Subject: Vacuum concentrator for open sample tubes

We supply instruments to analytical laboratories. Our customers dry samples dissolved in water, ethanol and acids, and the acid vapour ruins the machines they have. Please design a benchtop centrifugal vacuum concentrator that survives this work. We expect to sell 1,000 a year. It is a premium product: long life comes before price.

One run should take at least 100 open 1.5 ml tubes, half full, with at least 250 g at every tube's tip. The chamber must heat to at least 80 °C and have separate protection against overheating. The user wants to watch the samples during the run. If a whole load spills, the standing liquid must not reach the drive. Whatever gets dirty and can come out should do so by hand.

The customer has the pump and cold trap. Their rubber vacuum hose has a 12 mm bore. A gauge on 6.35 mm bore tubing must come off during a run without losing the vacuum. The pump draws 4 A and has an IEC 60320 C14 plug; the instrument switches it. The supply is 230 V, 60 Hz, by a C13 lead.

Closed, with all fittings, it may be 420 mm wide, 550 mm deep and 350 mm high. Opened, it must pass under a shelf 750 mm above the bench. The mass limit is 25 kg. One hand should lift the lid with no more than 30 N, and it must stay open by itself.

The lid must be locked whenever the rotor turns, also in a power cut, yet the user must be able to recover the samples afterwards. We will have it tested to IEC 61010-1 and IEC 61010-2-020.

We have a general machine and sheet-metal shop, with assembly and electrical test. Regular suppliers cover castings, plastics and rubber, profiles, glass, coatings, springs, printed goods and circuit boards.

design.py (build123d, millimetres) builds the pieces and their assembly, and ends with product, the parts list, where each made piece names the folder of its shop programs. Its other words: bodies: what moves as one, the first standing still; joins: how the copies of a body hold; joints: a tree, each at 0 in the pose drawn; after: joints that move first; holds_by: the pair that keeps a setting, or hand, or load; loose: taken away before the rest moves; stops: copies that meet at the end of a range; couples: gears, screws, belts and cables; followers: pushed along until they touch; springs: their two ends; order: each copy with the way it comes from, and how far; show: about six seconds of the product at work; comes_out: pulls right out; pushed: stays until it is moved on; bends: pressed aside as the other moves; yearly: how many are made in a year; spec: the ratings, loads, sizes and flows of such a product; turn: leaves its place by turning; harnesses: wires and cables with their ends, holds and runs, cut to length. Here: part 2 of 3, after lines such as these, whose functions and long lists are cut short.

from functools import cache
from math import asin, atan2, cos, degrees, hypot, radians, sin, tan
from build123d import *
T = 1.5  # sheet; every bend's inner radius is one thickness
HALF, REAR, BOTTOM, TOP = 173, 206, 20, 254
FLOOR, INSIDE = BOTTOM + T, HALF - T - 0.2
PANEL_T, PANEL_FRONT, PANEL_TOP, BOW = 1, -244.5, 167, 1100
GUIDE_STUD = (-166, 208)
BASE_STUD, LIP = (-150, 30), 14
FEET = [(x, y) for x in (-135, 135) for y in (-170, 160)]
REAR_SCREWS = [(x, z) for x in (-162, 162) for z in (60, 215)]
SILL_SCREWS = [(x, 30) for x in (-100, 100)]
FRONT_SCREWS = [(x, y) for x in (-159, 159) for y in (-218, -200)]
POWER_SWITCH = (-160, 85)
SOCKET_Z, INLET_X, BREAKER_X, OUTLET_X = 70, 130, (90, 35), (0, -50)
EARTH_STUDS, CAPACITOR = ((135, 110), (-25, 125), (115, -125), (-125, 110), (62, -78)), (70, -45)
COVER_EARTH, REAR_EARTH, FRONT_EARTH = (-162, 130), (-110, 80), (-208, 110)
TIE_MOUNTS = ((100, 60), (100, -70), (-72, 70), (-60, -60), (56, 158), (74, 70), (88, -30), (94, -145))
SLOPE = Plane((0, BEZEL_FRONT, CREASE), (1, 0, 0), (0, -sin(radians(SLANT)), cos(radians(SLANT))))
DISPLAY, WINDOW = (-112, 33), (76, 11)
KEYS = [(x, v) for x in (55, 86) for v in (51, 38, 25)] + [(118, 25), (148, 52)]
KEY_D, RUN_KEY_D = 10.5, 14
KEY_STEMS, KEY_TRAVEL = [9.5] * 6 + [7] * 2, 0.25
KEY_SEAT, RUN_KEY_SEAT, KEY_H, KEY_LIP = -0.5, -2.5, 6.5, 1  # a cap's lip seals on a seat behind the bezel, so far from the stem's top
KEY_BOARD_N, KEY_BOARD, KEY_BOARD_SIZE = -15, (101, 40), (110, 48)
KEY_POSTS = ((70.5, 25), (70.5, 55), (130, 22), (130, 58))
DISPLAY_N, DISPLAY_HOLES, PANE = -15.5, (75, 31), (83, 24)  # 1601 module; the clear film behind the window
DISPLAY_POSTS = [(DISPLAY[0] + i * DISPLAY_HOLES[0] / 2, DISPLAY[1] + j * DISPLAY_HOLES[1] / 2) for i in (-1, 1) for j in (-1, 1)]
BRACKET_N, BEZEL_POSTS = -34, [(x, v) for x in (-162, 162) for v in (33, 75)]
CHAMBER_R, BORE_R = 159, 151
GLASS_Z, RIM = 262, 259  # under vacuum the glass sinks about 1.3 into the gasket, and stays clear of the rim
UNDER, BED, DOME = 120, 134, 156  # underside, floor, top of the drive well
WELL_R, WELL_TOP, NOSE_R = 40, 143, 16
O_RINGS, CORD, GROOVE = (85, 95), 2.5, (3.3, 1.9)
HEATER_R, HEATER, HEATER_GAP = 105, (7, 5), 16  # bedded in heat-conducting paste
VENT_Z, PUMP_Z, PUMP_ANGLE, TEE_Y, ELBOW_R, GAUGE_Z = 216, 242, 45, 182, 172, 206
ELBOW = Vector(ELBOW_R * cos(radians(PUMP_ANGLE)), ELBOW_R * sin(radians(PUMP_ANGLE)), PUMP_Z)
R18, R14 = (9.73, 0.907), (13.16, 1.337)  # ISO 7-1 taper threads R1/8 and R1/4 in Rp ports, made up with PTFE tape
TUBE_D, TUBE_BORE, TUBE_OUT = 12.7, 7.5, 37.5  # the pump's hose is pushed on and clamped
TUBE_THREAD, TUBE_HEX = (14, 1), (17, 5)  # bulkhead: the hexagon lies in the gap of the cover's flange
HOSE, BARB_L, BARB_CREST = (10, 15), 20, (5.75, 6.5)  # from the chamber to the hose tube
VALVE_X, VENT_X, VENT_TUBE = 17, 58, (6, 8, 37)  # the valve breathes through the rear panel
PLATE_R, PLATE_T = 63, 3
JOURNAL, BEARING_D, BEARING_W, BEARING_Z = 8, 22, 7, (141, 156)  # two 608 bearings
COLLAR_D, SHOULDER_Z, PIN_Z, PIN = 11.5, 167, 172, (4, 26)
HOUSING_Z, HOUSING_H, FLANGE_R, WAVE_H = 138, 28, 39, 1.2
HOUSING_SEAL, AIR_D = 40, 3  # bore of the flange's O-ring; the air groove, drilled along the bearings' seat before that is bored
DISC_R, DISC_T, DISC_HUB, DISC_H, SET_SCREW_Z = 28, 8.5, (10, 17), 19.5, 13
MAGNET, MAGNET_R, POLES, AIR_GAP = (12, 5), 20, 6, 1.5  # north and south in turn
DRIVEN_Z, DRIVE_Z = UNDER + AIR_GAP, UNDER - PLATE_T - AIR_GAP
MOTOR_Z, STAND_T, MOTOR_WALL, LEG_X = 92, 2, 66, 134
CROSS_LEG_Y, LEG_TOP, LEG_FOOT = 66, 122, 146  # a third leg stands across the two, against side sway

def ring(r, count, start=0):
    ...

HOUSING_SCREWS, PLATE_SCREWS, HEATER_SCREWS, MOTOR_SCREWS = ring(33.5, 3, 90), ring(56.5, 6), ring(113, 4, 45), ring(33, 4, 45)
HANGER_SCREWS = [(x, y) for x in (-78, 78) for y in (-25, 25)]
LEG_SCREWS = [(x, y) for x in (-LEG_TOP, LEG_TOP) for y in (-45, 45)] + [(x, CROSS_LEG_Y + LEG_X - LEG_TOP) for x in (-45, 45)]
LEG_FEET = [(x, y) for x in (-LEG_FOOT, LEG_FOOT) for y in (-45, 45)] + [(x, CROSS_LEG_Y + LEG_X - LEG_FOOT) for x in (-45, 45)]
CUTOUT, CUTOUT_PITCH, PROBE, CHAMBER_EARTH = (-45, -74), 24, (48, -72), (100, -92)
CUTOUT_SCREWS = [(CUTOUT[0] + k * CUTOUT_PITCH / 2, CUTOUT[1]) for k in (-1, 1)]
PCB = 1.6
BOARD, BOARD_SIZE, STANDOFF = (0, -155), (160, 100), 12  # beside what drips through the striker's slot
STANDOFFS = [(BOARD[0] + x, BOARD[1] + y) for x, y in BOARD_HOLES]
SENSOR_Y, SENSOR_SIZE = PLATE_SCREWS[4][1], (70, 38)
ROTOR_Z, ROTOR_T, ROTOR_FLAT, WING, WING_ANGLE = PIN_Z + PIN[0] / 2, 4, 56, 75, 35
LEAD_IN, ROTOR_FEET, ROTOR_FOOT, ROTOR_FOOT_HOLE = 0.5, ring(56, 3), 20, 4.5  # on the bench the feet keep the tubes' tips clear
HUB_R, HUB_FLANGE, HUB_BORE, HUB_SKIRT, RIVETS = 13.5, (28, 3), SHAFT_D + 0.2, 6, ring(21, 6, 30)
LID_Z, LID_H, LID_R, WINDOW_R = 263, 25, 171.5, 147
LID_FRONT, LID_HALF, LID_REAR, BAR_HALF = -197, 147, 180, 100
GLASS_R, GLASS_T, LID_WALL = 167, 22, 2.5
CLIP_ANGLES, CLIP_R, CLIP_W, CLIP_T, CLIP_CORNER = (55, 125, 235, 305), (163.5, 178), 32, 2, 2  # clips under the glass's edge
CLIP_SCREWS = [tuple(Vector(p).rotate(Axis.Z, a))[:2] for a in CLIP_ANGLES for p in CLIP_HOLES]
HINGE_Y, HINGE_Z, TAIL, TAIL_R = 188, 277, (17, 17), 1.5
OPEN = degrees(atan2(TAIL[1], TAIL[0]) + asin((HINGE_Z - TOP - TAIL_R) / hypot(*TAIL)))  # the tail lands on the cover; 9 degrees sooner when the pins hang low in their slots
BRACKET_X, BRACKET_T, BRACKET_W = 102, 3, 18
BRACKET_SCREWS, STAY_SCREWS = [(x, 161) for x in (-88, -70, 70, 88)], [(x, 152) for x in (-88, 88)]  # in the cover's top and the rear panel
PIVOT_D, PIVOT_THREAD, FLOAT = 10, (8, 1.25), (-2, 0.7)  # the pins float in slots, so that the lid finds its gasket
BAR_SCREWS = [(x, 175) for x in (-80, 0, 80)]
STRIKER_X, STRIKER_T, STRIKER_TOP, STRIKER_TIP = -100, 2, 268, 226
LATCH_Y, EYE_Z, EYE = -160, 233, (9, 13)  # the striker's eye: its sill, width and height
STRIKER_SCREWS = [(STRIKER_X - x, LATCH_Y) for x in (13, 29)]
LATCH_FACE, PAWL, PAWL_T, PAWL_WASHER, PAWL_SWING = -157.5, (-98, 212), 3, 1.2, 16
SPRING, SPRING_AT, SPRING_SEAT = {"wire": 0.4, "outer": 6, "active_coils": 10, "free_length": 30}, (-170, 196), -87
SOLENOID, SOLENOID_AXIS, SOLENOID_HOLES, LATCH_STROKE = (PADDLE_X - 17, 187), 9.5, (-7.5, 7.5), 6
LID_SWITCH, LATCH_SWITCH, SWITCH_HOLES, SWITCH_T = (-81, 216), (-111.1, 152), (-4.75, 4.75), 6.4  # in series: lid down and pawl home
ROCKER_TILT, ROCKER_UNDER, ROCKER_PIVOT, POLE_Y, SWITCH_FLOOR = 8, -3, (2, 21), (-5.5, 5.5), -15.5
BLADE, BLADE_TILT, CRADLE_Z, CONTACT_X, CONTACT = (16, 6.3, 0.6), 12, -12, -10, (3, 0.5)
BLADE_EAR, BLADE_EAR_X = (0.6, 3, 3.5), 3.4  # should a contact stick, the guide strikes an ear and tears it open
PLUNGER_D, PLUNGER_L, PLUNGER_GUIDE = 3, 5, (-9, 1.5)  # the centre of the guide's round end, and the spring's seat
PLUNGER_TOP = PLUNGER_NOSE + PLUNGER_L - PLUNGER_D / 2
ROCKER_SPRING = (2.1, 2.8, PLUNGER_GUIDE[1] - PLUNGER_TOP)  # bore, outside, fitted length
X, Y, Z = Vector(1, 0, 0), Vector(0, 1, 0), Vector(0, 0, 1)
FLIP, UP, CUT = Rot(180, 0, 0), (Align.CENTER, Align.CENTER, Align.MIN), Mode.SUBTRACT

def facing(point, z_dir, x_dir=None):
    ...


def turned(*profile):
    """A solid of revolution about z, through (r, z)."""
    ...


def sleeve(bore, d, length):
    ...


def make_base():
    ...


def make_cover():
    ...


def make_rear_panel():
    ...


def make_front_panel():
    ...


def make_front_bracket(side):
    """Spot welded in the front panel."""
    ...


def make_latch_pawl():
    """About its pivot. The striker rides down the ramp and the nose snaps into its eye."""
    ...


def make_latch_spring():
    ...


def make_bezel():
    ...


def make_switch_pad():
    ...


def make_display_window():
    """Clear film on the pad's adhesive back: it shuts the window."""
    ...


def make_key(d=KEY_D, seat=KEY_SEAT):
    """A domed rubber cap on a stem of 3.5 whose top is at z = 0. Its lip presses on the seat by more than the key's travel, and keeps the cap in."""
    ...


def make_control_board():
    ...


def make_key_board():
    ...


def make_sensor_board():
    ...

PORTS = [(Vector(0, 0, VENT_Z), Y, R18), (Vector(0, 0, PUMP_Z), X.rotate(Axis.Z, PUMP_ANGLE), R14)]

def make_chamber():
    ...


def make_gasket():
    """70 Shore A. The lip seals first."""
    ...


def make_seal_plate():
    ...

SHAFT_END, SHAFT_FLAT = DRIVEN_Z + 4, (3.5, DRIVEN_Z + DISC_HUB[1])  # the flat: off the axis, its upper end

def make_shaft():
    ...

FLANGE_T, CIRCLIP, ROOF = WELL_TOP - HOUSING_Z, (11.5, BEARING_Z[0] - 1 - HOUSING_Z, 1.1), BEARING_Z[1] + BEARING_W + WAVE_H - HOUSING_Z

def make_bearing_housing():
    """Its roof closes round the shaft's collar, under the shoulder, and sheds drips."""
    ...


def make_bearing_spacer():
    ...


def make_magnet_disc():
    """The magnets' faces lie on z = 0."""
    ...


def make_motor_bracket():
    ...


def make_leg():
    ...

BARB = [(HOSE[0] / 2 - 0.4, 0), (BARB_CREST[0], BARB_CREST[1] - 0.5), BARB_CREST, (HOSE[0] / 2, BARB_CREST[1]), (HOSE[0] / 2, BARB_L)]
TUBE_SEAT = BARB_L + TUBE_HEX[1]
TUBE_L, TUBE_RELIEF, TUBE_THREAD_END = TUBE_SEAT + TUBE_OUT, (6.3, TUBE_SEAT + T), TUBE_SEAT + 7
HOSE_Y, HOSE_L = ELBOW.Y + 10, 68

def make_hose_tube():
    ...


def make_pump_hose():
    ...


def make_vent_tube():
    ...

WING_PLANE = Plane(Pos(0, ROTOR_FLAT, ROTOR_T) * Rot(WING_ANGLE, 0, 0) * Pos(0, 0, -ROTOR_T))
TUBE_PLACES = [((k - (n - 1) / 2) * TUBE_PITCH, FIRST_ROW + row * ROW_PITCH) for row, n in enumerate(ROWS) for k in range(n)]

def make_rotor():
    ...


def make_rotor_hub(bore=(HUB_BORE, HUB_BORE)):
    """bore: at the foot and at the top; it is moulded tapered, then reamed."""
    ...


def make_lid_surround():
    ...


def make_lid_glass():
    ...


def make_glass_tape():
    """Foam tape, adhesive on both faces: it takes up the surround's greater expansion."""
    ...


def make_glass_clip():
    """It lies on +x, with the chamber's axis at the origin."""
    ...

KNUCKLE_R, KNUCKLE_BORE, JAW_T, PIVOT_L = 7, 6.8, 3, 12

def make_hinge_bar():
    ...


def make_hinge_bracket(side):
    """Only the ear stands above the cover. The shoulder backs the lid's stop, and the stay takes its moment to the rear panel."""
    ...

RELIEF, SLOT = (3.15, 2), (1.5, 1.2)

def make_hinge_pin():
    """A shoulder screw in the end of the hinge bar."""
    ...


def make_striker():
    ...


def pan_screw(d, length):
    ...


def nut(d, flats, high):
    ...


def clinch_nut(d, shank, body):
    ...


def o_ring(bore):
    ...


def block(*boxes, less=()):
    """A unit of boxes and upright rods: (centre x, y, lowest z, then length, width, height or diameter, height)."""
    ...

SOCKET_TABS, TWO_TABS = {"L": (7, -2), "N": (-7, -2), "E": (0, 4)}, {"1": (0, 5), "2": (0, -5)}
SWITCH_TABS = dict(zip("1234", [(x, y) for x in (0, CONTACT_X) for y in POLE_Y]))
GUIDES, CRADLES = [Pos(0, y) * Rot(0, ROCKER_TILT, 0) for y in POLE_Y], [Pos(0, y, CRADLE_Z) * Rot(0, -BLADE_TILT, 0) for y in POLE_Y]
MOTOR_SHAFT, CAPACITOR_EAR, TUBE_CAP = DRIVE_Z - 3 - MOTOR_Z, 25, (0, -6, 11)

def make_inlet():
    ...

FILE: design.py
def make_outlet():
    return block((0, 0, 0, 35, 28, 3), (0, 0, -16, 32.4, 24.7, 16), (0, 0, -T - 2, 33.4, 8, 2), *[(*p, -24, 0.8, 6.3, 8) for p in SOCKET_TABS.values()], less=[(*p, -12, 2.4, 5, 15) for p in SOCKET_TABS.values()])


def make_breaker():
    return block((0, 0, -T - 28, 14, 22, 28), (0, 0, -T, 9.5, 10), (0, 0, 8, 6, 4), *[(*p, -T - 36, 6.3, 0.8, 8) for p in TWO_TABS.values()])


def make_switch_case():
    (d, length), ridge = ROCKER_PIVOT, Vector(-tan(radians(ROCKER_TILT)), 1) * ROCKER_UNDER
    with BuildPart() as case:
        add(block((0, 0, 0, 31, 25, 2.2), (0, 0, -17, 28.4, 21.9, 17), (0, 0, -T - 2, 29.4, 8, 2), *[(*p, -26, 0.8, 6.3, 9) for p in SWITCH_TABS.values()], less=[(0, 0, SWITCH_FLOOR, 25, 19.2, 20)]))
        Cylinder(d / 2 + 0.03, length + 0.1, rotation=(90, 0, 0), mode=CUT)
        with BuildSketch(Plane.XZ):  # the wall between the poles; its level half and its slope stop the rocker
            Polygon((-13, SWITCH_FLOOR), (13, SWITCH_FLOOR), (13, ridge.Y), ridge, (-13, ridge.Y - (13 + ridge.X) * tan(radians(2 * ROCKER_TILT))), align=None)
        extrude(amount=0.75, both=True)
        with BuildSketch(*[Plane.XZ.offset(y) for y in POLE_Y]):  # the cradles' knife edges
            Polygon((-0.4, SWITCH_FLOOR), (0.4, SWITCH_FLOOR), (0.4, CRADLE_Z - 0.4), (0, CRADLE_Z), (-0.4, CRADLE_Z - 0.4), align=None)
        extrude(amount=BLADE[1] / 2, both=True)
        add(block(*[(0, y + side * (BLADE[1] - 1) / 2, CRADLE_Z - 1, 0.8, 1, 2) for y in POLE_Y for side in (-1, 1)]))  # their horns
        with Locations(*CRADLES):
            add(block((CONTACT_X, 0, -CONTACT[1] - 1.5, CONTACT[0], 1.5)))  # fixed contacts
    return case.part


def make_switch_rocker():
    (low, seat), r = PLUNGER_GUIDE, PLUNGER_D / 2
    with BuildPart() as rocker:
        with BuildSketch(Plane.XZ):
            Polygon((-11, ROCKER_UNDER), (11, ROCKER_UNDER), (11.5, 3), (0, 3.5), (-10.5, 7), align=None)
        extrude(amount=9.55, both=True)
        Cylinder(ROCKER_PIVOT[0] / 2, ROCKER_PIVOT[1], rotation=(90, 0, 0))
        with Locations(*[p * Pos(0, 0, low) for p in GUIDES]):
            Sphere(r + 1)
            Cylinder(r + 1, -low, align=UP)
            with Locations((0, 0, seat - low)):
                Cylinder(r + 0.05, seat - CRADLE_Z, align=(Align.CENTER, Align.CENTER, Align.MAX), mode=CUT)
    return rocker.part


def make_rocker_plunger():
    """Its round nose points down, and the spring bears on z = 0."""
    r = PLUNGER_D / 2
    with BuildPart() as plunger:
        with Locations((0, 0, r - PLUNGER_L)):
            Sphere(r)
            Cylinder(r, PLUNGER_L - r, align=UP)
    return plunger.part


def make_rocker_spring():
    return sleeve(*ROCKER_SPRING)


def make_contact_blade():
    """It tips about y; the cradle's horns stand in its notches."""
    return block((CONTACT_X - 2 + BLADE[0] / 2, 0, 0, *BLADE), (CONTACT_X, 0, -CONTACT[1], *CONTACT), *[(side * BLADE_EAR_X, 0, 0, *BLADE_EAR) for side in (-1, 1)],
                 less=[(0, side * BLADE[1] / 2, 0, 1.2, 2.2, 1) for side in (-1, 1)])


def make_motor():
    with BuildPart() as motor:
        Cylinder(42, 58, align=(Align.CENTER, Align.CENTER, Align.MAX))
        fillet(motor.edges().filter_by(GeomType.CIRCLE), 3)
        add(block((0, 0, 0, 22, STAND_T), (0, 0, -63, 28, 5), (0, -43, -42, 12, 6, 8)))
        add(block((0, 0, -50, JOURNAL + 0.1, 60), *[(*p, -8, 4, 8) for p in MOTOR_SCREWS]), mode=CUT)
    return motor.part


def make_motor_shaft():
    return block((0, 0, -50, JOURNAL, 50 + MOTOR_SHAFT), less=[(SHAFT_FLAT[0] + 2, 0, 5, 4, 10, 20)])


HEATER_ENDS = [(s * HEATER_R * sin(radians(HEATER_GAP / 2 + 2)), -HEATER_R * cos(radians(HEATER_GAP / 2 + 2))) for s in (-1, 1)]
HEATER_EARTH = ring(HEATER_R, 1, -68)[0]


def make_heater():
    with BuildPart() as heater:
        with BuildSketch(Plane.XZ.rotated((0, 0, HEATER_GAP / 2 - 90))):
            with Locations((HEATER_R, HEATER[1] / 2)):
                RectangleRounded(*HEATER, 1)
        revolve(axis=Axis.Z, revolution_arc=360 - HEATER_GAP)
        add(block(*[(*p, -14, 5, 15) for p in HEATER_ENDS], *[(*p, -22, 0.8, 6.3, 8) for p in HEATER_ENDS], (*HEATER_EARTH, -10, 0.8, 6.3, 11)))  # cold ends and tabs
    return heater.part


def make_cutout():
    return block((0, 0, 0, 32, 8, 0.8), (0, 0, 0, 17, 4.5), (0, 0, 0, 15, 11), *[(*p, 11, 6.3, 0.8, 9) for p in TWO_TABS.values()], less=[(k * CUTOUT_PITCH / 2, 0, 0, 3.4, 1) for k in (-1, 1)])


def make_probe():
    return block((0, 0, 0, 8.5, 1), (-5, 0, 0, 4, 4, 1), (-11, 0, 0, 10, 4, 4), less=[(0, 0, 0, 4.3, 1)])


def make_capacitor():
    return block((0, 0, 0, 15, 37, 26), (0, -CAPACITOR_EAR + 1, 0, 10, 12, 2), *[(*p, 26, 6.3, 0.8, 8) for p in TWO_TABS.values()], less=[(0, -CAPACITOR_EAR, 0, 4.5, 2)])


def make_elbow():
    """45 degrees; the barb points along +z, the thread into the chamber."""
    male = Rot(0, 90 - PUMP_ANGLE, 0)
    with BuildPart() as elbow:
        Sphere(9)
        Cylinder(9, 9, align=UP)
        add(turned((0, 9), *[(r, 9 + BARB_L - z) for r, z in BARB[::-1]], (0, 9 + BARB_L)))
        with Locations(male):
            add(block((0, 0, -11, 18, 11), (0, 0, BORE_R + 0.5 - ELBOW_R, R14[0], 12)))
            add(block((0, 0, -30, TUBE_BORE, 30)), mode=CUT)
        Sphere(TUBE_BORE / 2, mode=CUT)
        Cylinder(TUBE_BORE / 2, 30, align=UP, mode=CUT)
    return elbow.part


def make_tee():
    """The run lies along z, barb at -z; the branch goes along -y into the chamber."""
    with BuildPart() as tee:
        add(turned((0, -30), (3.2, -30), (3.8, -24), (3.2, -24), (3.2, -15), (7.5, -15), (7.5, 15), (R18[0] / 2, 15), (R18[0] / 2, 25), (0, 25)))
        with Locations(Rot(90, 0, 0)):
            add(block((0, 0, 0, 14, 20), (0, 0, 0, R18[0], TEE_Y - BORE_R - 0.5)))
            Cylinder(2.5, 40, align=UP, mode=CUT)
        Hole(2.4, 40)
    return tee.part


VALVE_CORE, VALVE_STROKE = Pos(0, -2.5, 15) * Rot(90, 0, 0), 6


def make_valve():
    """Ports along z, the coil toward -y; its core crosses the passage to shut it."""
    with BuildPart() as valve:
        add(block((0, 0, 0, 24, 24, 30), less=[(0, 0, 0, R18[0], 9), (0, 0, 21, R18[0], 9), (0, 0, 0, 4, 30)]))
        with Locations(Pos(0, -12, 15) * Rot(90, 0, 0)):
            add(block((0, 0, 0, 12, 4), (0, 0, 4, 26, 32)))
        with Locations(VALVE_CORE):
            add(block((0, 0, -VALVE_STROKE, 6.1, 30 + VALVE_STROKE)), mode=CUT)
    return valve.part


def make_vent_elbow():
    """The tube's socket lies along z, the thread along -x."""
    with BuildPart() as elbow:
        add(block((0, 0, -7, 14, 25)))
        with Locations(Rot(0, -90, 0)):
            add(block((0, 0, 0, 13, 10), (0, 0, 0, R18[0], 19)))
            Cylinder(2.5, 20, align=UP, mode=CUT)
        add(block((0, 0, -2.6, 5.2, 6), (0, 0, 3, VENT_TUBE[1] - 0.05, 15)), mode=CUT)
    return elbow.part


def make_wave_washer(bore=17.8, d=21.6, t=0.3):
    rise = (WAVE_H - t) / 2
    edges = [Edge.make_spline([(x, y, rise + rise * cos(radians(30 * k))) for k, (x, y) in enumerate(ring(r, 36))], periodic=True) for r in (bore / 2, d / 2)]
    with BuildPart() as washer:
        extrude(Face.make_surface_from_curves(*edges), amount=t, dir=Z)
    return washer.part


def make_coupling():
    """Self-sealing quick coupling with its release tab; the panel's face is z = 0."""
    with BuildPart() as coupling:
        add(turned((0, -30), (3.2, -30), (3.8, -24), (3.2, -24), (3.2, -13), (6.35, -13), (6.35, 0), (8.5, 0), (8.5, 14), (8, 14.5), (0, 14.5)))
        add(nut(10, 17.5, 5))
        add(block((0, 10.5, 6, 11, 1, 8.5), (0, 8.5, 13.5, 11, 4, 1)))
        add(block((0, 0, 3, 8, 6), (0, 0, 9, 7, 1), (0, 0, 10, 8, 5), (0, 0, -30, 4.8, 26)), mode=CUT)  # the narrow part is the latch's lip
    return coupling.part


def make_gauge_insert():
    """It pushes into the coupling; the gauge's tubing goes on its barb."""
    return turned((2.4, 3), (3.95, 3), (3.95, 9), (3.4, 9), (3.4, 10.1), (3.95, 10.1), (3.95, 14.5), (6, 14.5), (6, 18), (3.2, 18), (3.2, 29), (3.8, 29), (3.2, 35), (2.4, 35))


def make_solenoid():
    """The plunger runs along z, the base lies at +y."""
    base = SOLENOID_AXIS
    with BuildPart() as frame:
        add(block((0, base - 9, -15, 16, 18, 30), less=[(0, 0, -15, 4.1, 30)]))
        with Locations(*[facing((0, base, k), Y) for k in SOLENOID_HOLES]):
            Hole(1.5, 5.5)
    return frame.part


def make_plunger():
    return block((0, 0, -15 - LATCH_STROKE, 4, 32 + LATCH_STROKE), (0, 0, -17 - LATCH_STROKE, 8, 2))


LEVER_HINGE, LEVER_PRESSED, LEVER_FREE = (-8.6, 7.6, 3.2), 4.5, 12.5


def make_lid_switch():
    return block((0, 2.2, 0, 19.8, 10.2, SWITCH_T), *[(x, -6.65, 1.8, 0.5, 7.5, 2.8) for x in (-8, 0.8, 8)],
                 less=[*[(x, 0, 0, 2.35, SWITCH_T) for x in SWITCH_HOLES], (*LEVER_HINGE[:2], 1.3, 1.3, 3.8)])


def make_lid_switch_lever():
    return block((0, 0, -1.8, 1.2, 3.6), (15, 0, -1.8, 30, 0.3, 3.6))


DISPLAY_VIEW = (64.5, 14)


def make_display():
    holes = [(x - DISPLAY[0], v - DISPLAY[1], -PCB, 2.5, PCB) for x, v in DISPLAY_POSTS]
    return block((0, 0, -PCB, 80, 36, PCB), (0, 0, 0, 71.3, 24.3, 7.6), (10, 0, -PCB - 6, 10, 4.5, 6), less=[*holes, (0, 0, 2, *DISPLAY_VIEW, 6)])


def make_key_switch():
    return block((0, 0, 0, 6, 6, 3.5), *[(x, y, 0, 2, 0.7, 0.3) for x in (-3.6, 3.6) for y in (-2.25, 2.25)], less=[(0, 0, 1.5 - KEY_TRAVEL, 3.6, 3)])


def make_sample_tube():
    """The underside of its rim is z = 0; the cap stands open."""
    with BuildPart() as tube:
        add(turned((0, -38), (1.6, -37.5), (5.4, -20), (5.4, 0), (6.5, 0), (6.5, 1.2), (4.5, 1.2), (4.5, -20), (0.9, -36.5), (0, -37)))
        add(block((0, -6, 0, 4, 0.6, 6)))
        with Locations(facing(TUBE_CAP, Y)):
            add(block((0, 0, -0.6, 13, 1.2), (0, 0, 0, 9, 3), less=[(0, 0, 0.6, 7.6, 3)]))
    return tube.part


EARTH_TAB = (0, 7.6, 12)


def make_earth_tab():
    return block((0, 0, 0, 8, 0.8), (0, 4, 0, 6.3, 8, 0.8), (*EARTH_TAB[:2], 0, 6.3, 0.8, EARTH_TAB[2]), less=[(0, 0, 0, 4.3, 1)])


def make_circlip():
    return block((0, 0, 0, 2 * CIRCLIP[0], 1), less=[(0, 0, 0, 18, 1), (10, 0, 0, 6, 4, 1)])


# ---------------------------------------------------------------- places
def each(points, z, turn=Rot()):
    return [Pos(*p, z) * turn for p in points]


def on_rear(points, y, way=Y):
    return [facing((x, y, z), way, -X) for x, z in points]


def on_slope(points, n, turn=Rot()):
    return [SLOPE.location * Pos(*p, n) * turn for p in points]


def on_sides(point, x):
    return [facing((s * x, *point), X * -s) for s in (-1, 1)]


OUTSIDE = REAR + T
AT_DRIVEN, AT_DRIVE = Pos(0, 0, DRIVEN_Z), Pos(0, 0, DRIVE_Z) * FLIP
AT_INLET, AT_BREAKERS, AT_OUTLETS = on_rear([(INLET_X, SOCKET_Z)], OUTSIDE)[0], *(on_rear([(x, SOCKET_Z) for x in xs], OUTSIDE) for xs in (BREAKER_X, OUTLET_X))
AT_SWITCH, AT_COUPLING = facing((HALF, *POWER_SWITCH), X, Z), facing((-HALF, TEE_Y, GAUGE_Z), -X, -Y)
AT_PLUNGERS, AT_BLADES = [AT_SWITCH * p * Pos(0, 0, PLUNGER_TOP) for p in GUIDES], [AT_SWITCH * p for p in CRADLES]
AT_SOLENOID, AT_PIVOT = facing((SOLENOID[0], LATCH_FACE - SOLENOID_AXIS, SOLENOID[1]), X, -Z), facing((PAWL[0], LATCH_FACE + T, PAWL[1]), -Y)
AT_LID_SWITCH, AT_LATCH_SWITCH = (facing((x, LATCH_FACE - SWITCH_T, z), Y, way) for (x, z), way in ((LID_SWITCH, -X), (LATCH_SWITCH, Z)))
AT_SWITCH_SCREWS = [p * Pos(k, 0) for p in (AT_LID_SWITCH, AT_LATCH_SWITCH) for k in SWITCH_HOLES]
AT_HOSE_TUBE, AT_VENT = facing((ELBOW.X, REAR - TUBE_SEAT, PUMP_Z), Y, Z), facing((VENT_X, TEE_Y, VENT_Z), Y, X)
AT_VALVE, AT_DISPLAY, AT_HINGE = facing((VALVE_X, TEE_Y, VENT_Z), X, Y), on_slope([DISPLAY], DISPLAY_N)[0], Pos(0, HINGE_Y, HINGE_Z)
AT_CAPACITOR, AT_CUTOUT, AT_PROBE = Pos(*CAPACITOR, FLOOR) * Pos(0, CAPACITOR_EAR), *each((CUTOUT, PROBE), UNDER, FLIP)
AT_KEYS = on_slope(KEYS, KEY_BOARD_N)
AT_CAPS = [place * Pos(0, 0, stem) for place, stem in zip(AT_KEYS, KEY_STEMS)]
AT_TUBES = [Pos(0, 0, ROTOR_Z) * Rot(0, 0, turn) * WING_PLANE.location * Pos(*TUBE_PLACES[6]) for turn in (120, 300)]
AT_BONDS = [*on_rear([COVER_EARTH], REAR, -Y), *on_rear([REAR_EARTH], OUTSIDE, -Y), facing((INSIDE, *FRONT_EARTH), -X, Y)]
AT_EARTHS, AT_TABS = each(EARTH_STUDS, BOTTOM) + AT_BONDS, [p * Pos(0, 0, T + 1) for p in AT_BONDS]
HANDS = (Rot(0, 0, 180), Rot())

if __name__ == "__main__":
    m4x8, m4x10, m3x6, short_tapper, long_tapper = pan_screw(4, 8), pan_screw(4, 10), pan_screw(3, 6), pan_screw(2.2, 6.5), pan_screw(3.5, 13)
    m5x12, m2x10, m2_nut, m4_nut, m4_clinch, m5_clinch = pan_screw(5, 12), pan_screw(2, 10), nut(2, 4, 1.6), nut(4, 7, 3.2), clinch_nut(4, 5.4, 7.9), clinch_nut(5, 6.4, 8.7)
    stud, standoff, washer, pin_washer = block((0, 0, 0, 4, 12)), sleeve(3, 4.2, STANDOFF), sleeve(4.3, 16, 1), sleeve(PIVOT_D + 0.3, 14, 1.5)
    lock_washer, earth_tab = sleeve(4.3, 8, 1), make_earth_tab()
    foot = turned((2.65, 0), (2.65, -5.6), (5.5, -5.6), (5.5, -BOTTOM), (10.5, -BOTTOM), (12.5, 0))
    track, balls = Pos(0, 0, 2.9) * sleeve(11.7, 13, 1.2), Pos(0, 0, 2.93) * sleeve(11.8, 13, 1.14)  # the balls run in the inner ring's track, and keep the rings together
    inner, outer, magnet = sleeve(JOURNAL, 12.5, BEARING_W) - track, sleeve(12.9, BEARING_D, BEARING_W) + balls, block((0, 0, 0, *MAGNET))
    set_screw, rivet = block((0, 0, -6, 4, 6), less=[(0, 0, -2, 2, 2)]), turned((0, -8.8), (2, -8.2), (2.6, -7), (1.5, -7), (1.5, 0), (2.6, 0), (2, 1.2), (0, 1.8))
    tie_mount = block((0, 0, 0, 19, 19, 1.2), (0, 0, 0, 8, 9, 4.5), less=[(0, 0, 1.2, 8, 5, 2)])
    disc, leg, pin, key, key_switch = make_magnet_disc(), make_leg(), make_hinge_pin(), make_key(), make_key_switch()
    outlet, breaker, tube, breaker_nut = make_outlet(), make_breaker(), make_sample_tube(), nut(9.5, 14, 2.5)
    long_stem, short_stem = (block((0, 0, 1.5, 3.5, stem - 1.5)) for stem in (KEY_STEMS[0], KEY_STEMS[-1]))
    m4x12, clip, micro, lever = pan_screw(4, 12), make_glass_clip(), make_lid_switch(), Pos(LEVER_HINGE) * Rot(0, 0, LEVER_PRESSED) * make_lid_switch_lever()
    hose_clip = block((0, 0, 0, HOSE[1] + 1, 7), (HOSE[1] / 2 + 1, 0, 0, 3, 6, 7), less=[(0, 0, 0, HOSE[1] - 0.4, 7)])
    grommet = turned((VENT_TUBE[1] / 2, -2), (8, -2), (8, 0), (6, 0), (6, T), (8, T), (8, T + 2), (VENT_TUBE[1] / 2, T + 2))
    assembly = Compound(children=[
        Pos() * make_base(),  # Base-1
        Pos() * make_cover(),  # Cover-1
        Pos() * make_rear_panel(),  # Rear panel-1
        Pos() * make_front_panel(),  # Front panel-1
        Pos() * make_front_bracket(-1),  # Left front bracket-1
        Pos() * make_front_bracket(1),  # Right front bracket-1
        *[p * foot for p in each(FEET, BOTTOM)],  # Foot
        *[p * m5_clinch for p in each(FEET, FLOOR)],  # Foot nut
        *[p * m5x12 for p in each(FEET, BOTTOM - 5.6, FLIP)],  # Foot screw
        *[p * m4_clinch for p in on_rear(SILL_SCREWS + REAR_SCREWS, REAR - T, -Y) + each(LEG_FEET, FLOOR + STAND_T) + each(FRONT_SCREWS, FLOOR + T)],  # Clinch nut
        *[p * m4_clinch for p in each(BRACKET_SCREWS, TOP - T - BRACKET_T, FLIP) + on_rear(STAY_SCREWS, REAR - BRACKET_T, -Y)],  # Bracket nut
        *[p * m4x8 for p in on_rear(SILL_SCREWS + REAR_SCREWS, OUTSIDE) + each(LEG_FEET + FRONT_SCREWS, BOTTOM, FLIP)],  # Cabinet screw
        *[p * stud for p in AT_EARTHS],  # Earth stud
        *[p * Pos(0, 0, T) * lock_washer for p in AT_EARTHS],  # Earth lock washer
        Pos(*CHAMBER_EARTH, UNDER) * FLIP * lock_washer,  # Chamber lock washer-1
        *[p * earth_tab for p in AT_TABS],  # Earth tab
        *[p * Pos(0, 0, T + 1.8) * m4_nut for p in AT_EARTHS],  # Earth nut
        Pos(*CAPACITOR, BOTTOM) * stud,  # Capacitor stud-1
        *[p * stud for p in on_sides(BASE_STUD, HALF) + on_sides(GUIDE_STUD, HALF)],  # Cover stud
        *[p * m4_nut for p in each([CAPACITOR], FLOOR + 2) + on_sides(BASE_STUD, INSIDE - T)],  # Nut
        *[p * tie_mount for p in each(TIE_MOUNTS, FLOOR)],  # Tie mount
        *[p * standoff for p in each(STANDOFFS, BOTTOM)],  # Standoff
        Pos(*BOARD, BOTTOM + STANDOFF) * make_control_board(),  # Control board-1
        *[p * m3x6 for p in each(STANDOFFS, BOTTOM + STANDOFF + PCB)],  # Board screw
        AT_CAPACITOR * make_capacitor(),  # Run capacitor-1
        AT_INLET * make_inlet(),  # Mains inlet-1
        *[p * outlet for p in AT_OUTLETS],  # Outlet
        *[p * breaker for p in AT_BREAKERS],  # Breaker
        *[p * breaker_nut for p in AT_BREAKERS],  # Breaker nut
        AT_SWITCH * make_switch_case(),  # Power switch-1
        AT_SWITCH * make_switch_rocker(),  # Power rocker-1
        *[p * make_rocker_spring() for p in AT_PLUNGERS],  # Rocker spring
        *[p * make_rocker_plunger() for p in AT_PLUNGERS],  # Rocker plunger
        *[p * make_contact_blade() for p in AT_BLADES],  # Contact blade
        Pos() * make_chamber(),  # Chamber-1
        Pos() * make_gasket(),  # Lid gasket-1
        *[p * leg for p in (*HANDS, Pos(0, CROSS_LEG_Y + LEG_X) * Rot(0, 0, -90))],  # Leg
        Pos(0, 0, HOUSING_Z) * make_bearing_housing(),  # Bearing housing-1
        *[Pos(0, 0, z) * outer for z in BEARING_Z],  # Bearing outer ring
        *[Pos(0, 0, z) * inner for z in BEARING_Z],  # Bearing inner ring
        Pos(0, 0, BEARING_Z[0] + BEARING_W) * make_bearing_spacer(),  # Bearing spacer-1
        Pos(0, 0, BEARING_Z[1] + BEARING_W) * make_wave_washer(),  # Wave washer-1
        Pos(0, 0, HOUSING_Z + CIRCLIP[1]) * make_circlip(),  # Circlip-1
        Pos() * make_shaft(),  # Shaft-1
        facing((-PIN[1] / 2, 0, PIN_Z), X) * block((0, 0, 0, *PIN)),  # Drive pin-1
        *[p * disc for p in (AT_DRIVEN, AT_DRIVE)],  # Magnet disc
        *[p * q * magnet for p in (AT_DRIVEN, AT_DRIVE) for q in each(ring(MAGNET_R, POLES), 0)],  # Magnet
        *[p * facing((SHAFT_FLAT[0] + 6, 0, SET_SCREW_Z), X) * set_screw for p in (AT_DRIVEN, AT_DRIVE)],  # Set screw
        Pos(0, 0, UNDER + GROOVE[1] - CORD / 2) * o_ring(O_RINGS[0]),  # Inner O-ring-1
        Pos(0, 0, UNDER + GROOVE[1] - CORD / 2) * o_ring(O_RINGS[1]),  # Outer O-ring-1
        Pos(0, 0, WELL_TOP - GROOVE[1] + CORD / 2) * o_ring(HOUSING_SEAL),  # Housing O-ring-1
        Pos(0, 0, UNDER - PLATE_T) * make_seal_plate(),  # Seal plate-1
        Pos(0, SENSOR_Y, UNDER - PLATE_T) * FLIP * make_sensor_board(),  # Sensor board-1
        *[p * m4x12 for p in each(HOUSING_SCREWS, HOUSING_Z, FLIP)],  # Housing screw
        *[p * m4x10 for p in each(PLATE_SCREWS[:4], UNDER - PLATE_T, FLIP) + each(PLATE_SCREWS[4:], UNDER - PLATE_T - PCB, FLIP)],  # Plate screw
        Pos(0, 0, UNDER) * make_heater(),  # Heater-1
        *[p * washer for p in each(HEATER_SCREWS, UNDER, FLIP)],  # Heater washer
        AT_CUTOUT * make_cutout(),  # Heat cut-out-1
        *[p * m3x6 for p in each(CUTOUT_SCREWS, UNDER - 0.8, FLIP)],  # Cut-out screw
        AT_PROBE * make_probe(),  # Temperature probe-1
        *[p * m4x8 for p in each([*HEATER_SCREWS, PROBE], UNDER - 1, FLIP) + each([CHAMBER_EARTH, *HANGER_SCREWS, *LEG_SCREWS], UNDER - STAND_T, FLIP)],  # Chamber screw
        Pos() * make_motor_bracket(),  # Motor bracket-1
        Pos(0, 0, MOTOR_Z) * make_motor(),  # Motor-1
        Pos(0, 0, MOTOR_Z) * make_motor_shaft(),  # Motor shaft-1
        *[p * m4x8 for p in each(MOTOR_SCREWS, MOTOR_Z + STAND_T)],  # Motor screw
        facing(ELBOW, Y, X) * make_elbow(),  # Elbow-1
        facing((ELBOW.X, HOSE_Y, PUMP_Z), Y) * make_pump_hose(),  # Pump hose-1
        *[facing((ELBOW.X, HOSE_Y + k, PUMP_Z), Y, X) * hose_clip for k in (3, HOSE_L - 10)],  # Hose clip
        AT_HOSE_TUBE * make_hose_tube(),  # Hose tube-1
        AT_HOSE_TUBE * Pos(0, 0, TUBE_SEAT + T) * nut(TUBE_THREAD[0], 17, 2.5),  # Tube nut-1
        facing((0, TEE_Y, VENT_Z), X, -Z) * make_tee(),  # Tee-1
        AT_VALVE * make_valve(),  # Vent valve-1
        AT_VALVE * VALVE_CORE * block((0, 0, 0, 6, 30)),  # Valve core-1
        AT_VENT * make_vent_elbow(),  # Vent elbow-1
        AT_VENT * Pos(0, 0, 3) * make_vent_tube(),  # Vent tube-1
        facing((VENT_X, REAR, VENT_Z), Y) * grommet,  # Grommet-1
        AT_COUPLING * make_coupling(),  # Gauge coupling-1
        AT_COUPLING * make_gauge_insert(),  # Gauge insert-1
        AT_COUPLING * Pos(0, 0, -T - 3) * nut(12.7, 16, 3),  # Coupling nut-1
        SLOPE.location * make_bezel(),  # Bezel-1
        SLOPE.location * make_switch_pad(),  # Switch pad-1
        SLOPE.location * make_display_window(),  # Display window-1
        *[p * long_tapper for p in on_slope(BEZEL_POSTS, BRACKET_N - T, FLIP)],  # Bezel screw
        AT_DISPLAY * make_display(),  # Display-1
        AT_DISPLAY * Pos(0, 0, 2) * block((0, 0, 0, *DISPLAY_VIEW, 5.1)),  # Display glass-1
        on_slope([KEY_BOARD], KEY_BOARD_N - PCB)[0] * make_key_board(),  # Key board-1
        *[p * short_tapper for p in on_slope(DISPLAY_POSTS, DISPLAY_N - PCB, FLIP) + on_slope(KEY_POSTS, KEY_BOARD_N - PCB, FLIP)],  # Panel screw
        *[p * key_switch for p in AT_KEYS[:6]],  # Long key switch
        *[p * key_switch for p in AT_KEYS[6:]],  # Short key switch
        *[p * long_stem for p in AT_KEYS[:6]],  # Long stem
        *[p * short_stem for p in AT_KEYS[6:]],  # Short stem
        *[p * key for p in AT_CAPS[:5]],  # Blue key
        *[p * key for p in AT_CAPS[5:7]],  # Green key
        AT_CAPS[7] * make_key(RUN_KEY_D, RUN_KEY_SEAT),  # Run key-1
        AT_SOLENOID * make_solenoid(),  # Latch solenoid-1
        AT_SOLENOID * make_plunger(),  # Latch plunger-1
        *[p * m3x6 for p in on_rear([(SOLENOID[0] + k, SOLENOID[1]) for k in SOLENOID_HOLES], LATCH_FACE + T)],  # Solenoid screw
        AT_PIVOT * sleeve(3, 4.2, 6),  # Pawl pivot-1
        AT_PIVOT * Pos(0, 0, T) * sleeve(4.3, 9, PAWL_WASHER),  # Pawl washer-1
        Pos(PAWL[0], LATCH_FACE - PAWL_WASHER, PAWL[1]) * make_latch_pawl(),  # Latch pawl-1
        AT_PIVOT * Pos(0, 0, 6) * m3x6,  # Pawl screw-1
        facing((SPRING_SEAT + T, *SPRING_AT), -X) * stud,  # Spring guide-1
        facing((SPRING_SEAT, *SPRING_AT), -X) * make_latch_spring(),  # Latch spring-1
        AT_LID_SWITCH * micro,  # Lid switch-1
        AT_LID_SWITCH * lever,  # Lid switch lever-1
        AT_LATCH_SWITCH * micro,  # Latch switch-1
        AT_LATCH_SWITCH * lever,  # Latch switch lever-1
        *[p * FLIP * m2x10 for p in AT_SWITCH_SCREWS],  # Lid switch screw
        *[p * Pos(0, 0, SWITCH_T + T) * m2_nut for p in AT_SWITCH_SCREWS],  # Lid switch nut
        Pos() * make_hinge_bracket(-1),  # Left hinge bracket-1
        Pos() * make_hinge_bracket(1),  # Right hinge bracket-1
        *[p * m4x8 for p in each(BRACKET_SCREWS, TOP) + on_rear(STAY_SCREWS, OUTSIDE)],  # Hinge screw
        *[AT_HINGE * p * facing((BAR_HALF, 0, 0), X) * pin for p in HANDS],  # Hinge pin
        *[AT_HINGE * p * facing((BAR_HALF, 0, 0), X) * pin_washer for p in HANDS],  # Hinge washer
        AT_HINGE * make_hinge_bar(),  # Hinge bar-1
        Pos(0, 0, LID_Z) * make_lid_surround(),  # Lid surround-1

        Pos(0, 0, GLASS_Z + GLASS_T) * make_glass_tape(),  # Glass tape-1
        Pos(0, 0, GLASS_Z) * make_lid_glass(),  # Lid glass-1
        *[Pos(0, 0, GLASS_Z - CLIP_T) * Rot(0, 0, a) * clip for a in CLIP_ANGLES],  # Glass clip
        Pos(STRIKER_X, LATCH_Y, EYE_Z) * make_striker(),  # Striker-1
        *[p * long_tapper for p in each(BAR_SCREWS, LID_Z - JAW_T, FLIP) + each(STRIKER_SCREWS, STRIKER_TOP - STRIKER_T, FLIP) + each(CLIP_SCREWS, GLASS_Z - CLIP_T, FLIP)],  # Lid screw
        Pos(0, 0, ROTOR_Z) * make_rotor(),  # Rotor-1
        Pos(0, 0, ROTOR_Z) * make_rotor_hub(),  # Rotor hub-1
        *[p * rivet for p in each(RIVETS, ROTOR_Z + HUB_FLANGE[1])],  # Rivet
        *[p * nut(4, 7, ROTOR_FOOT) for p in each(ROTOR_FEET, ROTOR_Z - ROTOR_T, FLIP)],  # Rotor foot
        *[p * m4x12 for p in each(ROTOR_FEET, ROTOR_Z)],  # Rotor screw
        *[p * tube for p in AT_TUBES],  # Sample tube
    ])


def copies(name, last, first=1):
    return [f"{name}-{k}" for k in range(first, last + 1)]


def made(name, material, finish, **more):
    return {name: {"folder": name.lower().replace(" ", "_"), "material": material, "finish": finish, **more}}


def unit(name, material, finish, grams, **more):
    return {"bought": name, "material": material, "finish": finish, "grams": grams, **more}


def thread(male, size, start, end):
    return {"male": male, "d": size[0], "pitch": size[1], "from": list(start), "to": list(end)}


def put(names, way=None, travel=30):
    return {"put": [names] if isinstance(names, str) else names, **({"from": list(way), "travel": travel} if way else {})}


def group(name, *steps):
    return {"group": name, "steps": list(steps)}


def disc_group(name, k, way):
    return group(name, put(f"Magnet disc-{k}"), put(copies("Magnet", POLES * k, POLES * (k - 1) + 1), way))


def bond(k):
    inward = Plane(AT_BONDS[k - 1]).z_dir
    return [put(f"Earth stud-{k + 5}", -inward, 15), *[put(name, inward, 15) for name in (f"Earth lock washer-{k + 5}", f"Earth tab-{k}", f"Earth nut-{k + 5}")]]


def spot(place, *point):
    return list((place * Pos(*point)).position)


N, WHITE, GREY, PTFE, STAINLESS = SLOPE.z_dir, "#e4e3e1 paint", "#9aa0a8 plastic", "#4a4f50 paint", "stainless steel"
PORT_WAY, TUBE_WAY = PORTS[1][1], [Plane(p).z_dir for p in AT_TUBES]
STEMS, KEY_SWITCHES = copies("Long stem", 6) + copies("Short stem", 2), copies("Long key switch", 6) + copies("Short key switch", 2)
CAPS = copies("Blue key", 5) + copies("Green key", 2) + ["Run key-1"]
MOTOR, COIL = "four-pole capacitor motor 230 V 60 Hz 20 W, 1725 rpm, thermally protected, shaft 8", "push solenoid 12 V 3 W, continuous duty, spring return, stroke 6"
ROCKER, MICRO = "mains rocker switch, 2-pole, 250 V 16 A, snap-in, 5 N; its springs 1 N/mm, free length 12", "microswitch 250 V 5 A, long lever, solder tags"
LCD, BREAKER, COUPLING = "character LCD module 1601, 16 x 1, 80 x 36, I2C, 5 V 0.2 W", "resettable thermal circuit breaker 250 V 7 A", "self-sealing quick coupling, panel mount, for 6.35 bore hose"
LONG_TACT, SHORT_TACT = (f"tactile switch 6 x 6 x {KEY_STEMS[k]}, surface mount, 2.6 N" for k in (0, -1))
VALVE, M4 = "solenoid valve 2/2, normally open, PTFE, Rp1/8, 12 V 3 W", (4, 0.7)
LID_UP = {"latch": LATCH_STROKE, "lid.turn": OPEN}
GRIP, LID_FORCE = [0, LID_FRONT + LID_WALL / 2, LID_Z], [[a, round(22 * cos(radians(a)), 1)] for a in (0, 30, 60, 90, OPEN)]  # the lid's weight, at its front edge


def socket(ref, **more):
    return {"board": "Control board-1", "ref": ref, **more}


def end(copy, by, at, out, **more):
    return {"on": copy, "by": by, "at": list(at), "out": list(out), **more}


def tabs(copy, place, pins, z, **more):
    """Receptacles on tabs whose tips lie at z of their unit."""
    out = Plane(place).z_dir * (z / abs(z))
    return end(copy, "spade 6.3", spot(place, 0, 0, z), out, pins={name: spot(place, *p, z) for name, p in pins.items()}, **more)


def earth(k, out):
    return end(f"Earth stud-{k}", "ring M4", (*EARTH_STUDS[k - 1], FLOOR + 1), out, row=list(Z))


def earth_tab_end(k):
    return end(f"Earth tab-{k}", "spade 6.3", spot(AT_TABS[k - 1], *EARTH_TAB), Plane(AT_TABS[k - 1]).z_dir)


def switch_tags(copy, place):
    return end(copy, "solder", spot(place, -3.6, -10.4, 3.2), -Plane(place).y_dir, pins={name: spot(place, x, -10.4, 3.2) for name, x in (("COM", -8), ("NO", 0.8))})


def tie(k, d):
    return {"tie": f"Tie mount-{k}", "at": [*TIE_MOUNTS[k - 1], FLOOR + 4.5 + d / 2], "along": list(Y)}


def taped(x):
    return {"by": "tape", "on": "Front panel-1", "at": [x, PANEL_FRONT + PANEL_T + x * x / (2 * BOW) + 4, 110], "along": list(Z)}


def fork(at, along):
    return {"at": list(at), "along": list(along)}


LIVE, NEUTRAL, PE, CODED = "1 mm2 brown", "1 mm2 blue", "1 mm2 green-yellow", "housing colour and lead length"
HARNESSES = [
    {"name": "Mains", "after": "@chamber",
     "ends": {"inlet": tabs("Mains inlet-1", AT_INLET, SOCKET_TABS, -24), "b": tabs("Breaker-1", AT_BREAKERS[0], TWO_TABS, -T - 36),
              "switch": tabs("Power switch-1", AT_SWITCH, SWITCH_TABS, -26, after="Nut-3"), "ctl": socket("J1", keyed=CODED), "pe": earth(1, -X)},
     "holds": {"t1": tie(1, 5), "t2": tie(2, 5), "rear": fork((100, 110, 45), Y), "front": fork((100, -110, 58), Y)},
     "runs": [["inlet", 115, "rear", 60, "t1", 135, "t2", 55, "front", 60, "ctl"], ["b", 100, "rear"], ["pe", 45, "rear"], ["switch", 95, "front"]],
     "wires": [["L_IN", "inlet.L", "b.1", LIVE, 6], ["L_BREAKER", "b.2", "switch.1", LIVE, 6], ["N_IN", "inlet.N", "switch.2", NEUTRAL, 6],
               ["L", "switch.3", "ctl.1", LIVE, 6], ["N", "switch.4", "ctl.2", NEUTRAL, 6], ["PE", "inlet.E", "pe.1", PE]]},
    {"name": "Outlets", "after": "@chamber",
     "ends": {"pump": tabs("Outlet-1", AT_OUTLETS[0], SOCKET_TABS, -24), "strobe": tabs("Outlet-2", AT_OUTLETS[1], SOCKET_TABS, -24),
              "b": tabs("Breaker-2", AT_BREAKERS[1], TWO_TABS, -T - 36), "j2": socket("J2", keyed=CODED), "j5": socket("J5", keyed=CODED), "pe": earth(2, (-X - Y).normalized())},
     "holds": {"t3": tie(3, 6), "t4": tie(4, 6), "rear": fork((-68, 110, 45), Y), "front": fork((-52, -90, 45), Y)},
     "runs": [["pump", 115, "rear", 50, "t3", 135, "t4", 40, "front", 110, "j2"], ["strobe", 90, "rear"], ["b", 140, "rear"], ["pe", 45, "rear"], ["j5", 60, "front"]],
     "wires": [["L_PUMP", "j2.1", "b.1", LIVE, 4.4], ["L_OUTLET", "b.2", "pump.L", LIVE, 4.4], ["N", "j2.2", "pump.N", NEUTRAL, 4.4], ["L", "j5.1", "strobe.L", LIVE, 0.1], ["N", "j5.2", "strobe.N", NEUTRAL, 0.1],
               ["PE", "pe.1", "pump.E", PE], ["PE", "pe.1", "strobe.E", PE]]},
    {"name": "Heater", "after": "@chamber",
     "ends": {"ctl": socket("J3", keyed=CODED), "cut": tabs("Heat cut-out-1", AT_CUTOUT, TWO_TABS, 20),
              **{f"h{k}": end("Heater-1", "spade 6.3", (*p, UNDER - 22), -Z) for k, p in enumerate(HEATER_ENDS, 1)}},
     "holds": {"y": fork((-25, -98, 62), X)},
     "runs": [["ctl", 55, "y", 65, "h2"], ["cut", 50, "y"], ["h1", 30, "y"]],
     "wires": [["L_HEAT", "ctl.1", "cut.1", "0.75 mm2 brown silicone", 1.3], ["L_ELEMENT", "cut.2", "h1.1", "0.75 mm2 brown silicone", 1.3], ["N", "h2.1", "ctl.2", "0.75 mm2 blue silicone", 1.3]]},
    {"name": "Motor", "after": "@chamber",
     "ends": {"ctl": socket("J4", keyed=CODED), "m": end("Motor-1", "lead", (0, -46, MOTOR_Z - 38), -Y, row=list(X), pitch=2.5), "cap": tabs("Run capacitor-1", AT_CAPACITOR, TWO_TABS, 34)},
     "holds": {"y": fork((0, -72, 48), Y)},
     "runs": [["m", 30, "y", 62, "ctl"], ["cap", 110, "y"]],
     "wires": [["L_MOTOR", "ctl.1", "m.1", "AWG20 black", 0.2], ["N", "ctl.2", "m.2", "AWG20 blue", 0.3], ["L_MOTOR", "ctl.1", "cap.1", "AWG20 black", 0.1], ["AUX", "cap.2", "m.3", "AWG20 red", 0.1]]},
    {"name": "Front earths", "after": "@chamber",
     "ends": {"pe": earth(3, X), "chamber": end("Chamber screw-6", "ring M4", (*CHAMBER_EARTH, UNDER - 1), X, row=list(-Z)), "front": earth_tab_end(3)},
     "holds": {"y": fork((138, -125, 50), Z)},
     "runs": [["pe", 35, "y", 100, "chamber"], ["front", 150, "y"]], "wires": [["PE", "pe.1", "chamber.1", PE + " silicone"], ["PE", "pe.1", "front.1", PE]]},
    {"name": "Drive earths", "after": "@chamber",
     "ends": {"pe": earth(5, -X), "heater": end("Heater-1", "spade 6.3", (*HEATER_EARTH, UNDER - 10), -Z), "motor": end("Motor-1", "lead", (*ring(42, 1, -45)[0], MOTOR_Z - 50), (X - Y).normalized())},
     "holds": {"y": fork((38, -72, 48), Z)},
     "runs": [["pe", 32, "y", 62, "heater"], ["motor", 48, "y"]], "wires": [["PE", "pe.1", "heater.1", PE + " silicone"], ["PE", "pe.1", "motor.1", PE]]},
    {"name": "Rear earths", "after": "@chamber",
     "ends": {"pe": earth(4, Y), "cover": earth_tab_end(1), "rear": earth_tab_end(2)},
     "holds": {"y": fork((-125, 138, 50), Z)},
     "runs": [["pe", 38, "y", 125, "cover"], ["rear", 105, "y"]], "wires": [["PE", "pe.1", "cover.1", PE], ["PE", "pe.1", "rear.1", PE]]},
    {"name": "Sensors", "after": "@chamber",
     "ends": {"ctl": socket("J9"), "hall": {"board": "Sensor board-1", "ref": "J1"}, "ntc": end("Temperature probe-1", "lead", spot(AT_PROBE, -16, 0, 2), -X, row=list(Y), pitch=1.5)},
     "holds": {"y": fork((32, -85, 88), Y)},
     "runs": [["ctl", 138, "y", 55, "hall"], ["ntc", 45, "y"]],
     "wires": [["+5V", "ctl.1", "hall.1", "AWG26 red PTFE", 0.01], ["HALL", "ctl.2", "hall.2", "AWG26 yellow PTFE"], ["GND", "ctl.3", "hall.3", "AWG26 black PTFE"],
               ["NTC", "ctl.4", "ntc.1", "AWG26 white PTFE"], ["GND", "ctl.5", "ntc.2", "AWG26 white PTFE"]]},
    {"name": "Valve", "after": "@chamber",
     "ends": {"ctl": socket("J10"), "v": end("Vent valve-1", "lead", spot(AT_VALVE, 0, -48, 15), -Z, row=list(X), pitch=2)},
     "holds": {f"t{k}": tie(k, 2.5) for k in (5, 6, 7, 8)},
     "runs": [["v", 150, "t5", 94, "t6", 104, "t7", 120, "t8", 48, "ctl"]],
     "wires": [["+12V", "ctl.1", "v.1", "AWG24 red", 0.25], ["VALVE_COIL", "ctl.2", "v.2", "AWG24 black", 0.25]]},
    {"name": "Latch", "after": "Nut-3",
     "ends": {"ctl": socket("J6"), "coil": end("Latch solenoid-1", "lead", spot(AT_SOLENOID, 8, 0, -9), -Z, row=list(X), pitch=2),
              "lid": switch_tags("Lid switch-1", AT_LID_SWITCH), "pawl": switch_tags("Latch switch-1", AT_LATCH_SWITCH)},
     "holds": {"t": taped(-105), "y": fork((-135, -188, 145), Y)},
     "runs": [["ctl", 150, "t", 80, "y", 45, "coil"], ["lid", 115, [-76, -172, 170], [-100, -182, 150], "y"], ["pawl", 36, "y"]],
     "wires": [["+12V", "ctl.1", "coil.1", "AWG24 red", 0.25], ["LATCH_COIL", "ctl.2", "coil.2", "AWG24 black", 0.25], ["LID", "ctl.3", "lid.NO", "AWG24 white"],
               ["LID_DOWN", "lid.COM", "pawl.NO", "AWG24 yellow"], ["GND", "ctl.4", "pawl.COM", "AWG24 grey"]]},
    {"name": "Display", "after": "Nut-3",
     "ends": {"ctl": socket("J7"), "lcd": end("Display-1", "JST PH 4", spot(AT_DISPLAY, 10, 0, -PCB - 6), -N, row=list(X))},
     "holds": {"t": taped(-70)}, "runs": [["ctl", 150, "t", 140, "lcd"]],
     "wires": [[net, f"ctl.{k}", f"lcd.{k}", f"AWG26 {colour}", 0.04] for k, (net, colour) in enumerate((("GND", "black"), ("+5V", "red"), ("SDA", "blue"), ("SCL", "yellow")), 1)]},
    {"name": "Keys", "after": "Nut-3",
     "ends": {"ctl": socket("J8"), "keys": {"board": "Key board-1", "ref": "J1"}},
     "holds": {"t": taped(90)}, "runs": [["ctl", 150, "t", 150, "keys"]],
     "wires": [[net, f"ctl.{k}", f"keys.{k}", f"AWG26 {colour}", 0.01] for k, (net, colour) in enumerate((("+5V", "red"), ("KEYS", "white"), ("GND", "black")), 1)]},
    {"name": "Gauge hose", "after": "Nut-3",
     "ends": {"tee": end("Tee-1", "fitting", (-30, TEE_Y, VENT_Z), -X), "gauge": end("Gauge coupling-1", "fitting", spot(AT_COUPLING, 0, 0, -30), X)},
     "runs": [["tee", 116, "gauge"]], "cables": [{"kind": "PTFE-lined hose 9.5x6.4", "d": 9.5, "from": "tee", "to": "gauge"}]},
]

product = {
    "name": "Acid-resistant centrifugal vacuum concentrator",
    "yearly": 1000,
    "pieces": {
        **made("Base", "steel DC01", WHITE), **made("Cover", "steel DC01", WHITE), **made("Rear panel", "steel DC01", WHITE),
        **made("Front panel", "stainless steel 304", STAINLESS),
        **made("Left front bracket", "stainless steel 304", STAINLESS), **made("Right front bracket", "stainless steel 304", STAINLESS),
        **made("Leg", "galvanised steel DX51D", "zinc steel"), **made("Motor bracket", "galvanised steel DX51D", "zinc steel"),
        **made("Left hinge bracket", "stainless steel 304", STAINLESS), **made("Right hinge bracket", "stainless steel 304", STAINLESS),
        **made("Hinge pin", "stainless steel 303", STAINLESS, threads=[thread(True, PIVOT_THREAD, (0, 0, -PIVOT_L), (0, 0, -RELIEF[1]))]),
        **made("Hinge bar", "aluminium 6063-T6", "#b4b9c2 paint", threads=[thread(False, PIVOT_THREAD, (s * BAR_HALF, 0, 0), (s * (BAR_HALF - PIVOT_L - 3), 0, 0)) for s in (-1, 1)]),
        **made("Striker", "stainless steel 304", STAINLESS), **made("Glass tape", "foam", "dark grey plastic"), **made("Glass clip", "PP", "#b9bec8 plastic"),
        **made("Latch pawl", "stainless steel 304", STAINLESS), **made("Latch spring", "stainless steel 304", STAINLESS),
        **made("Lid surround", "ABS", "#b9bec8 plastic"), **made("Lid glass", "borosilicate glass 3.3", "clear"), **made("Lid gasket", "rubber EPDM", "black rubber"),
        **made("Bezel", "ABS V0", GREY), **made("Switch pad", "PET", "#2f62c4 plastic"), **made("Display window", "PET", "clear"),
        **made("Blue key", "silicone", "#4fb4ee plastic", folder="key"), **made("Green key", "silicone", "#7fcf8a plastic", folder="key"), **made("Run key", "silicone", "#7fcf8a plastic"),
        **made("Chamber", "aluminium A356", PTFE), **made("Seal plate", "G10 laminate", "#b5a642 plastic"),
        **made("Shaft", "nickel alloy C-22", STAINLESS), **made("Bearing housing", "aluminium 6061-T6", PTFE),
        **made("Bearing spacer", "stainless steel 316", STAINLESS), **made("Magnet disc", "stainless steel 430", PTFE),
        **made("Hose tube", "nickel alloy C-22", STAINLESS, threads=[thread(True, TUBE_THREAD, (0, 0, TUBE_RELIEF[1]), (0, 0, TUBE_THREAD_END))]),
        **made("Pump hose", "rubber EPDM", "black rubber"), **made("Vent tube", "PTFE", "white plastic"),
        **made("Rotor", "aluminium 5052-H32", PTFE), **made("Rotor hub", "PP", "#d8d8d4 plastic"),
        **made("Control board", "FR4", "green"), **made("Key board", "FR4", "green"), **made("Sensor board", "FR4", "green"),
        **{name: {"bought": "ISO7045 M4x8", "finish": STAINLESS} for name in ("Cabinet screw", "Chamber screw", "Motor screw", "Hinge screw")},
        **{name: {"bought": "ISO7045 M4x12", "material": "stainless steel 316"} for name in ("Housing screw", "Rotor screw")}, "Plate screw": {"bought": "ISO7045 M4x10", "finish": STAINLESS},
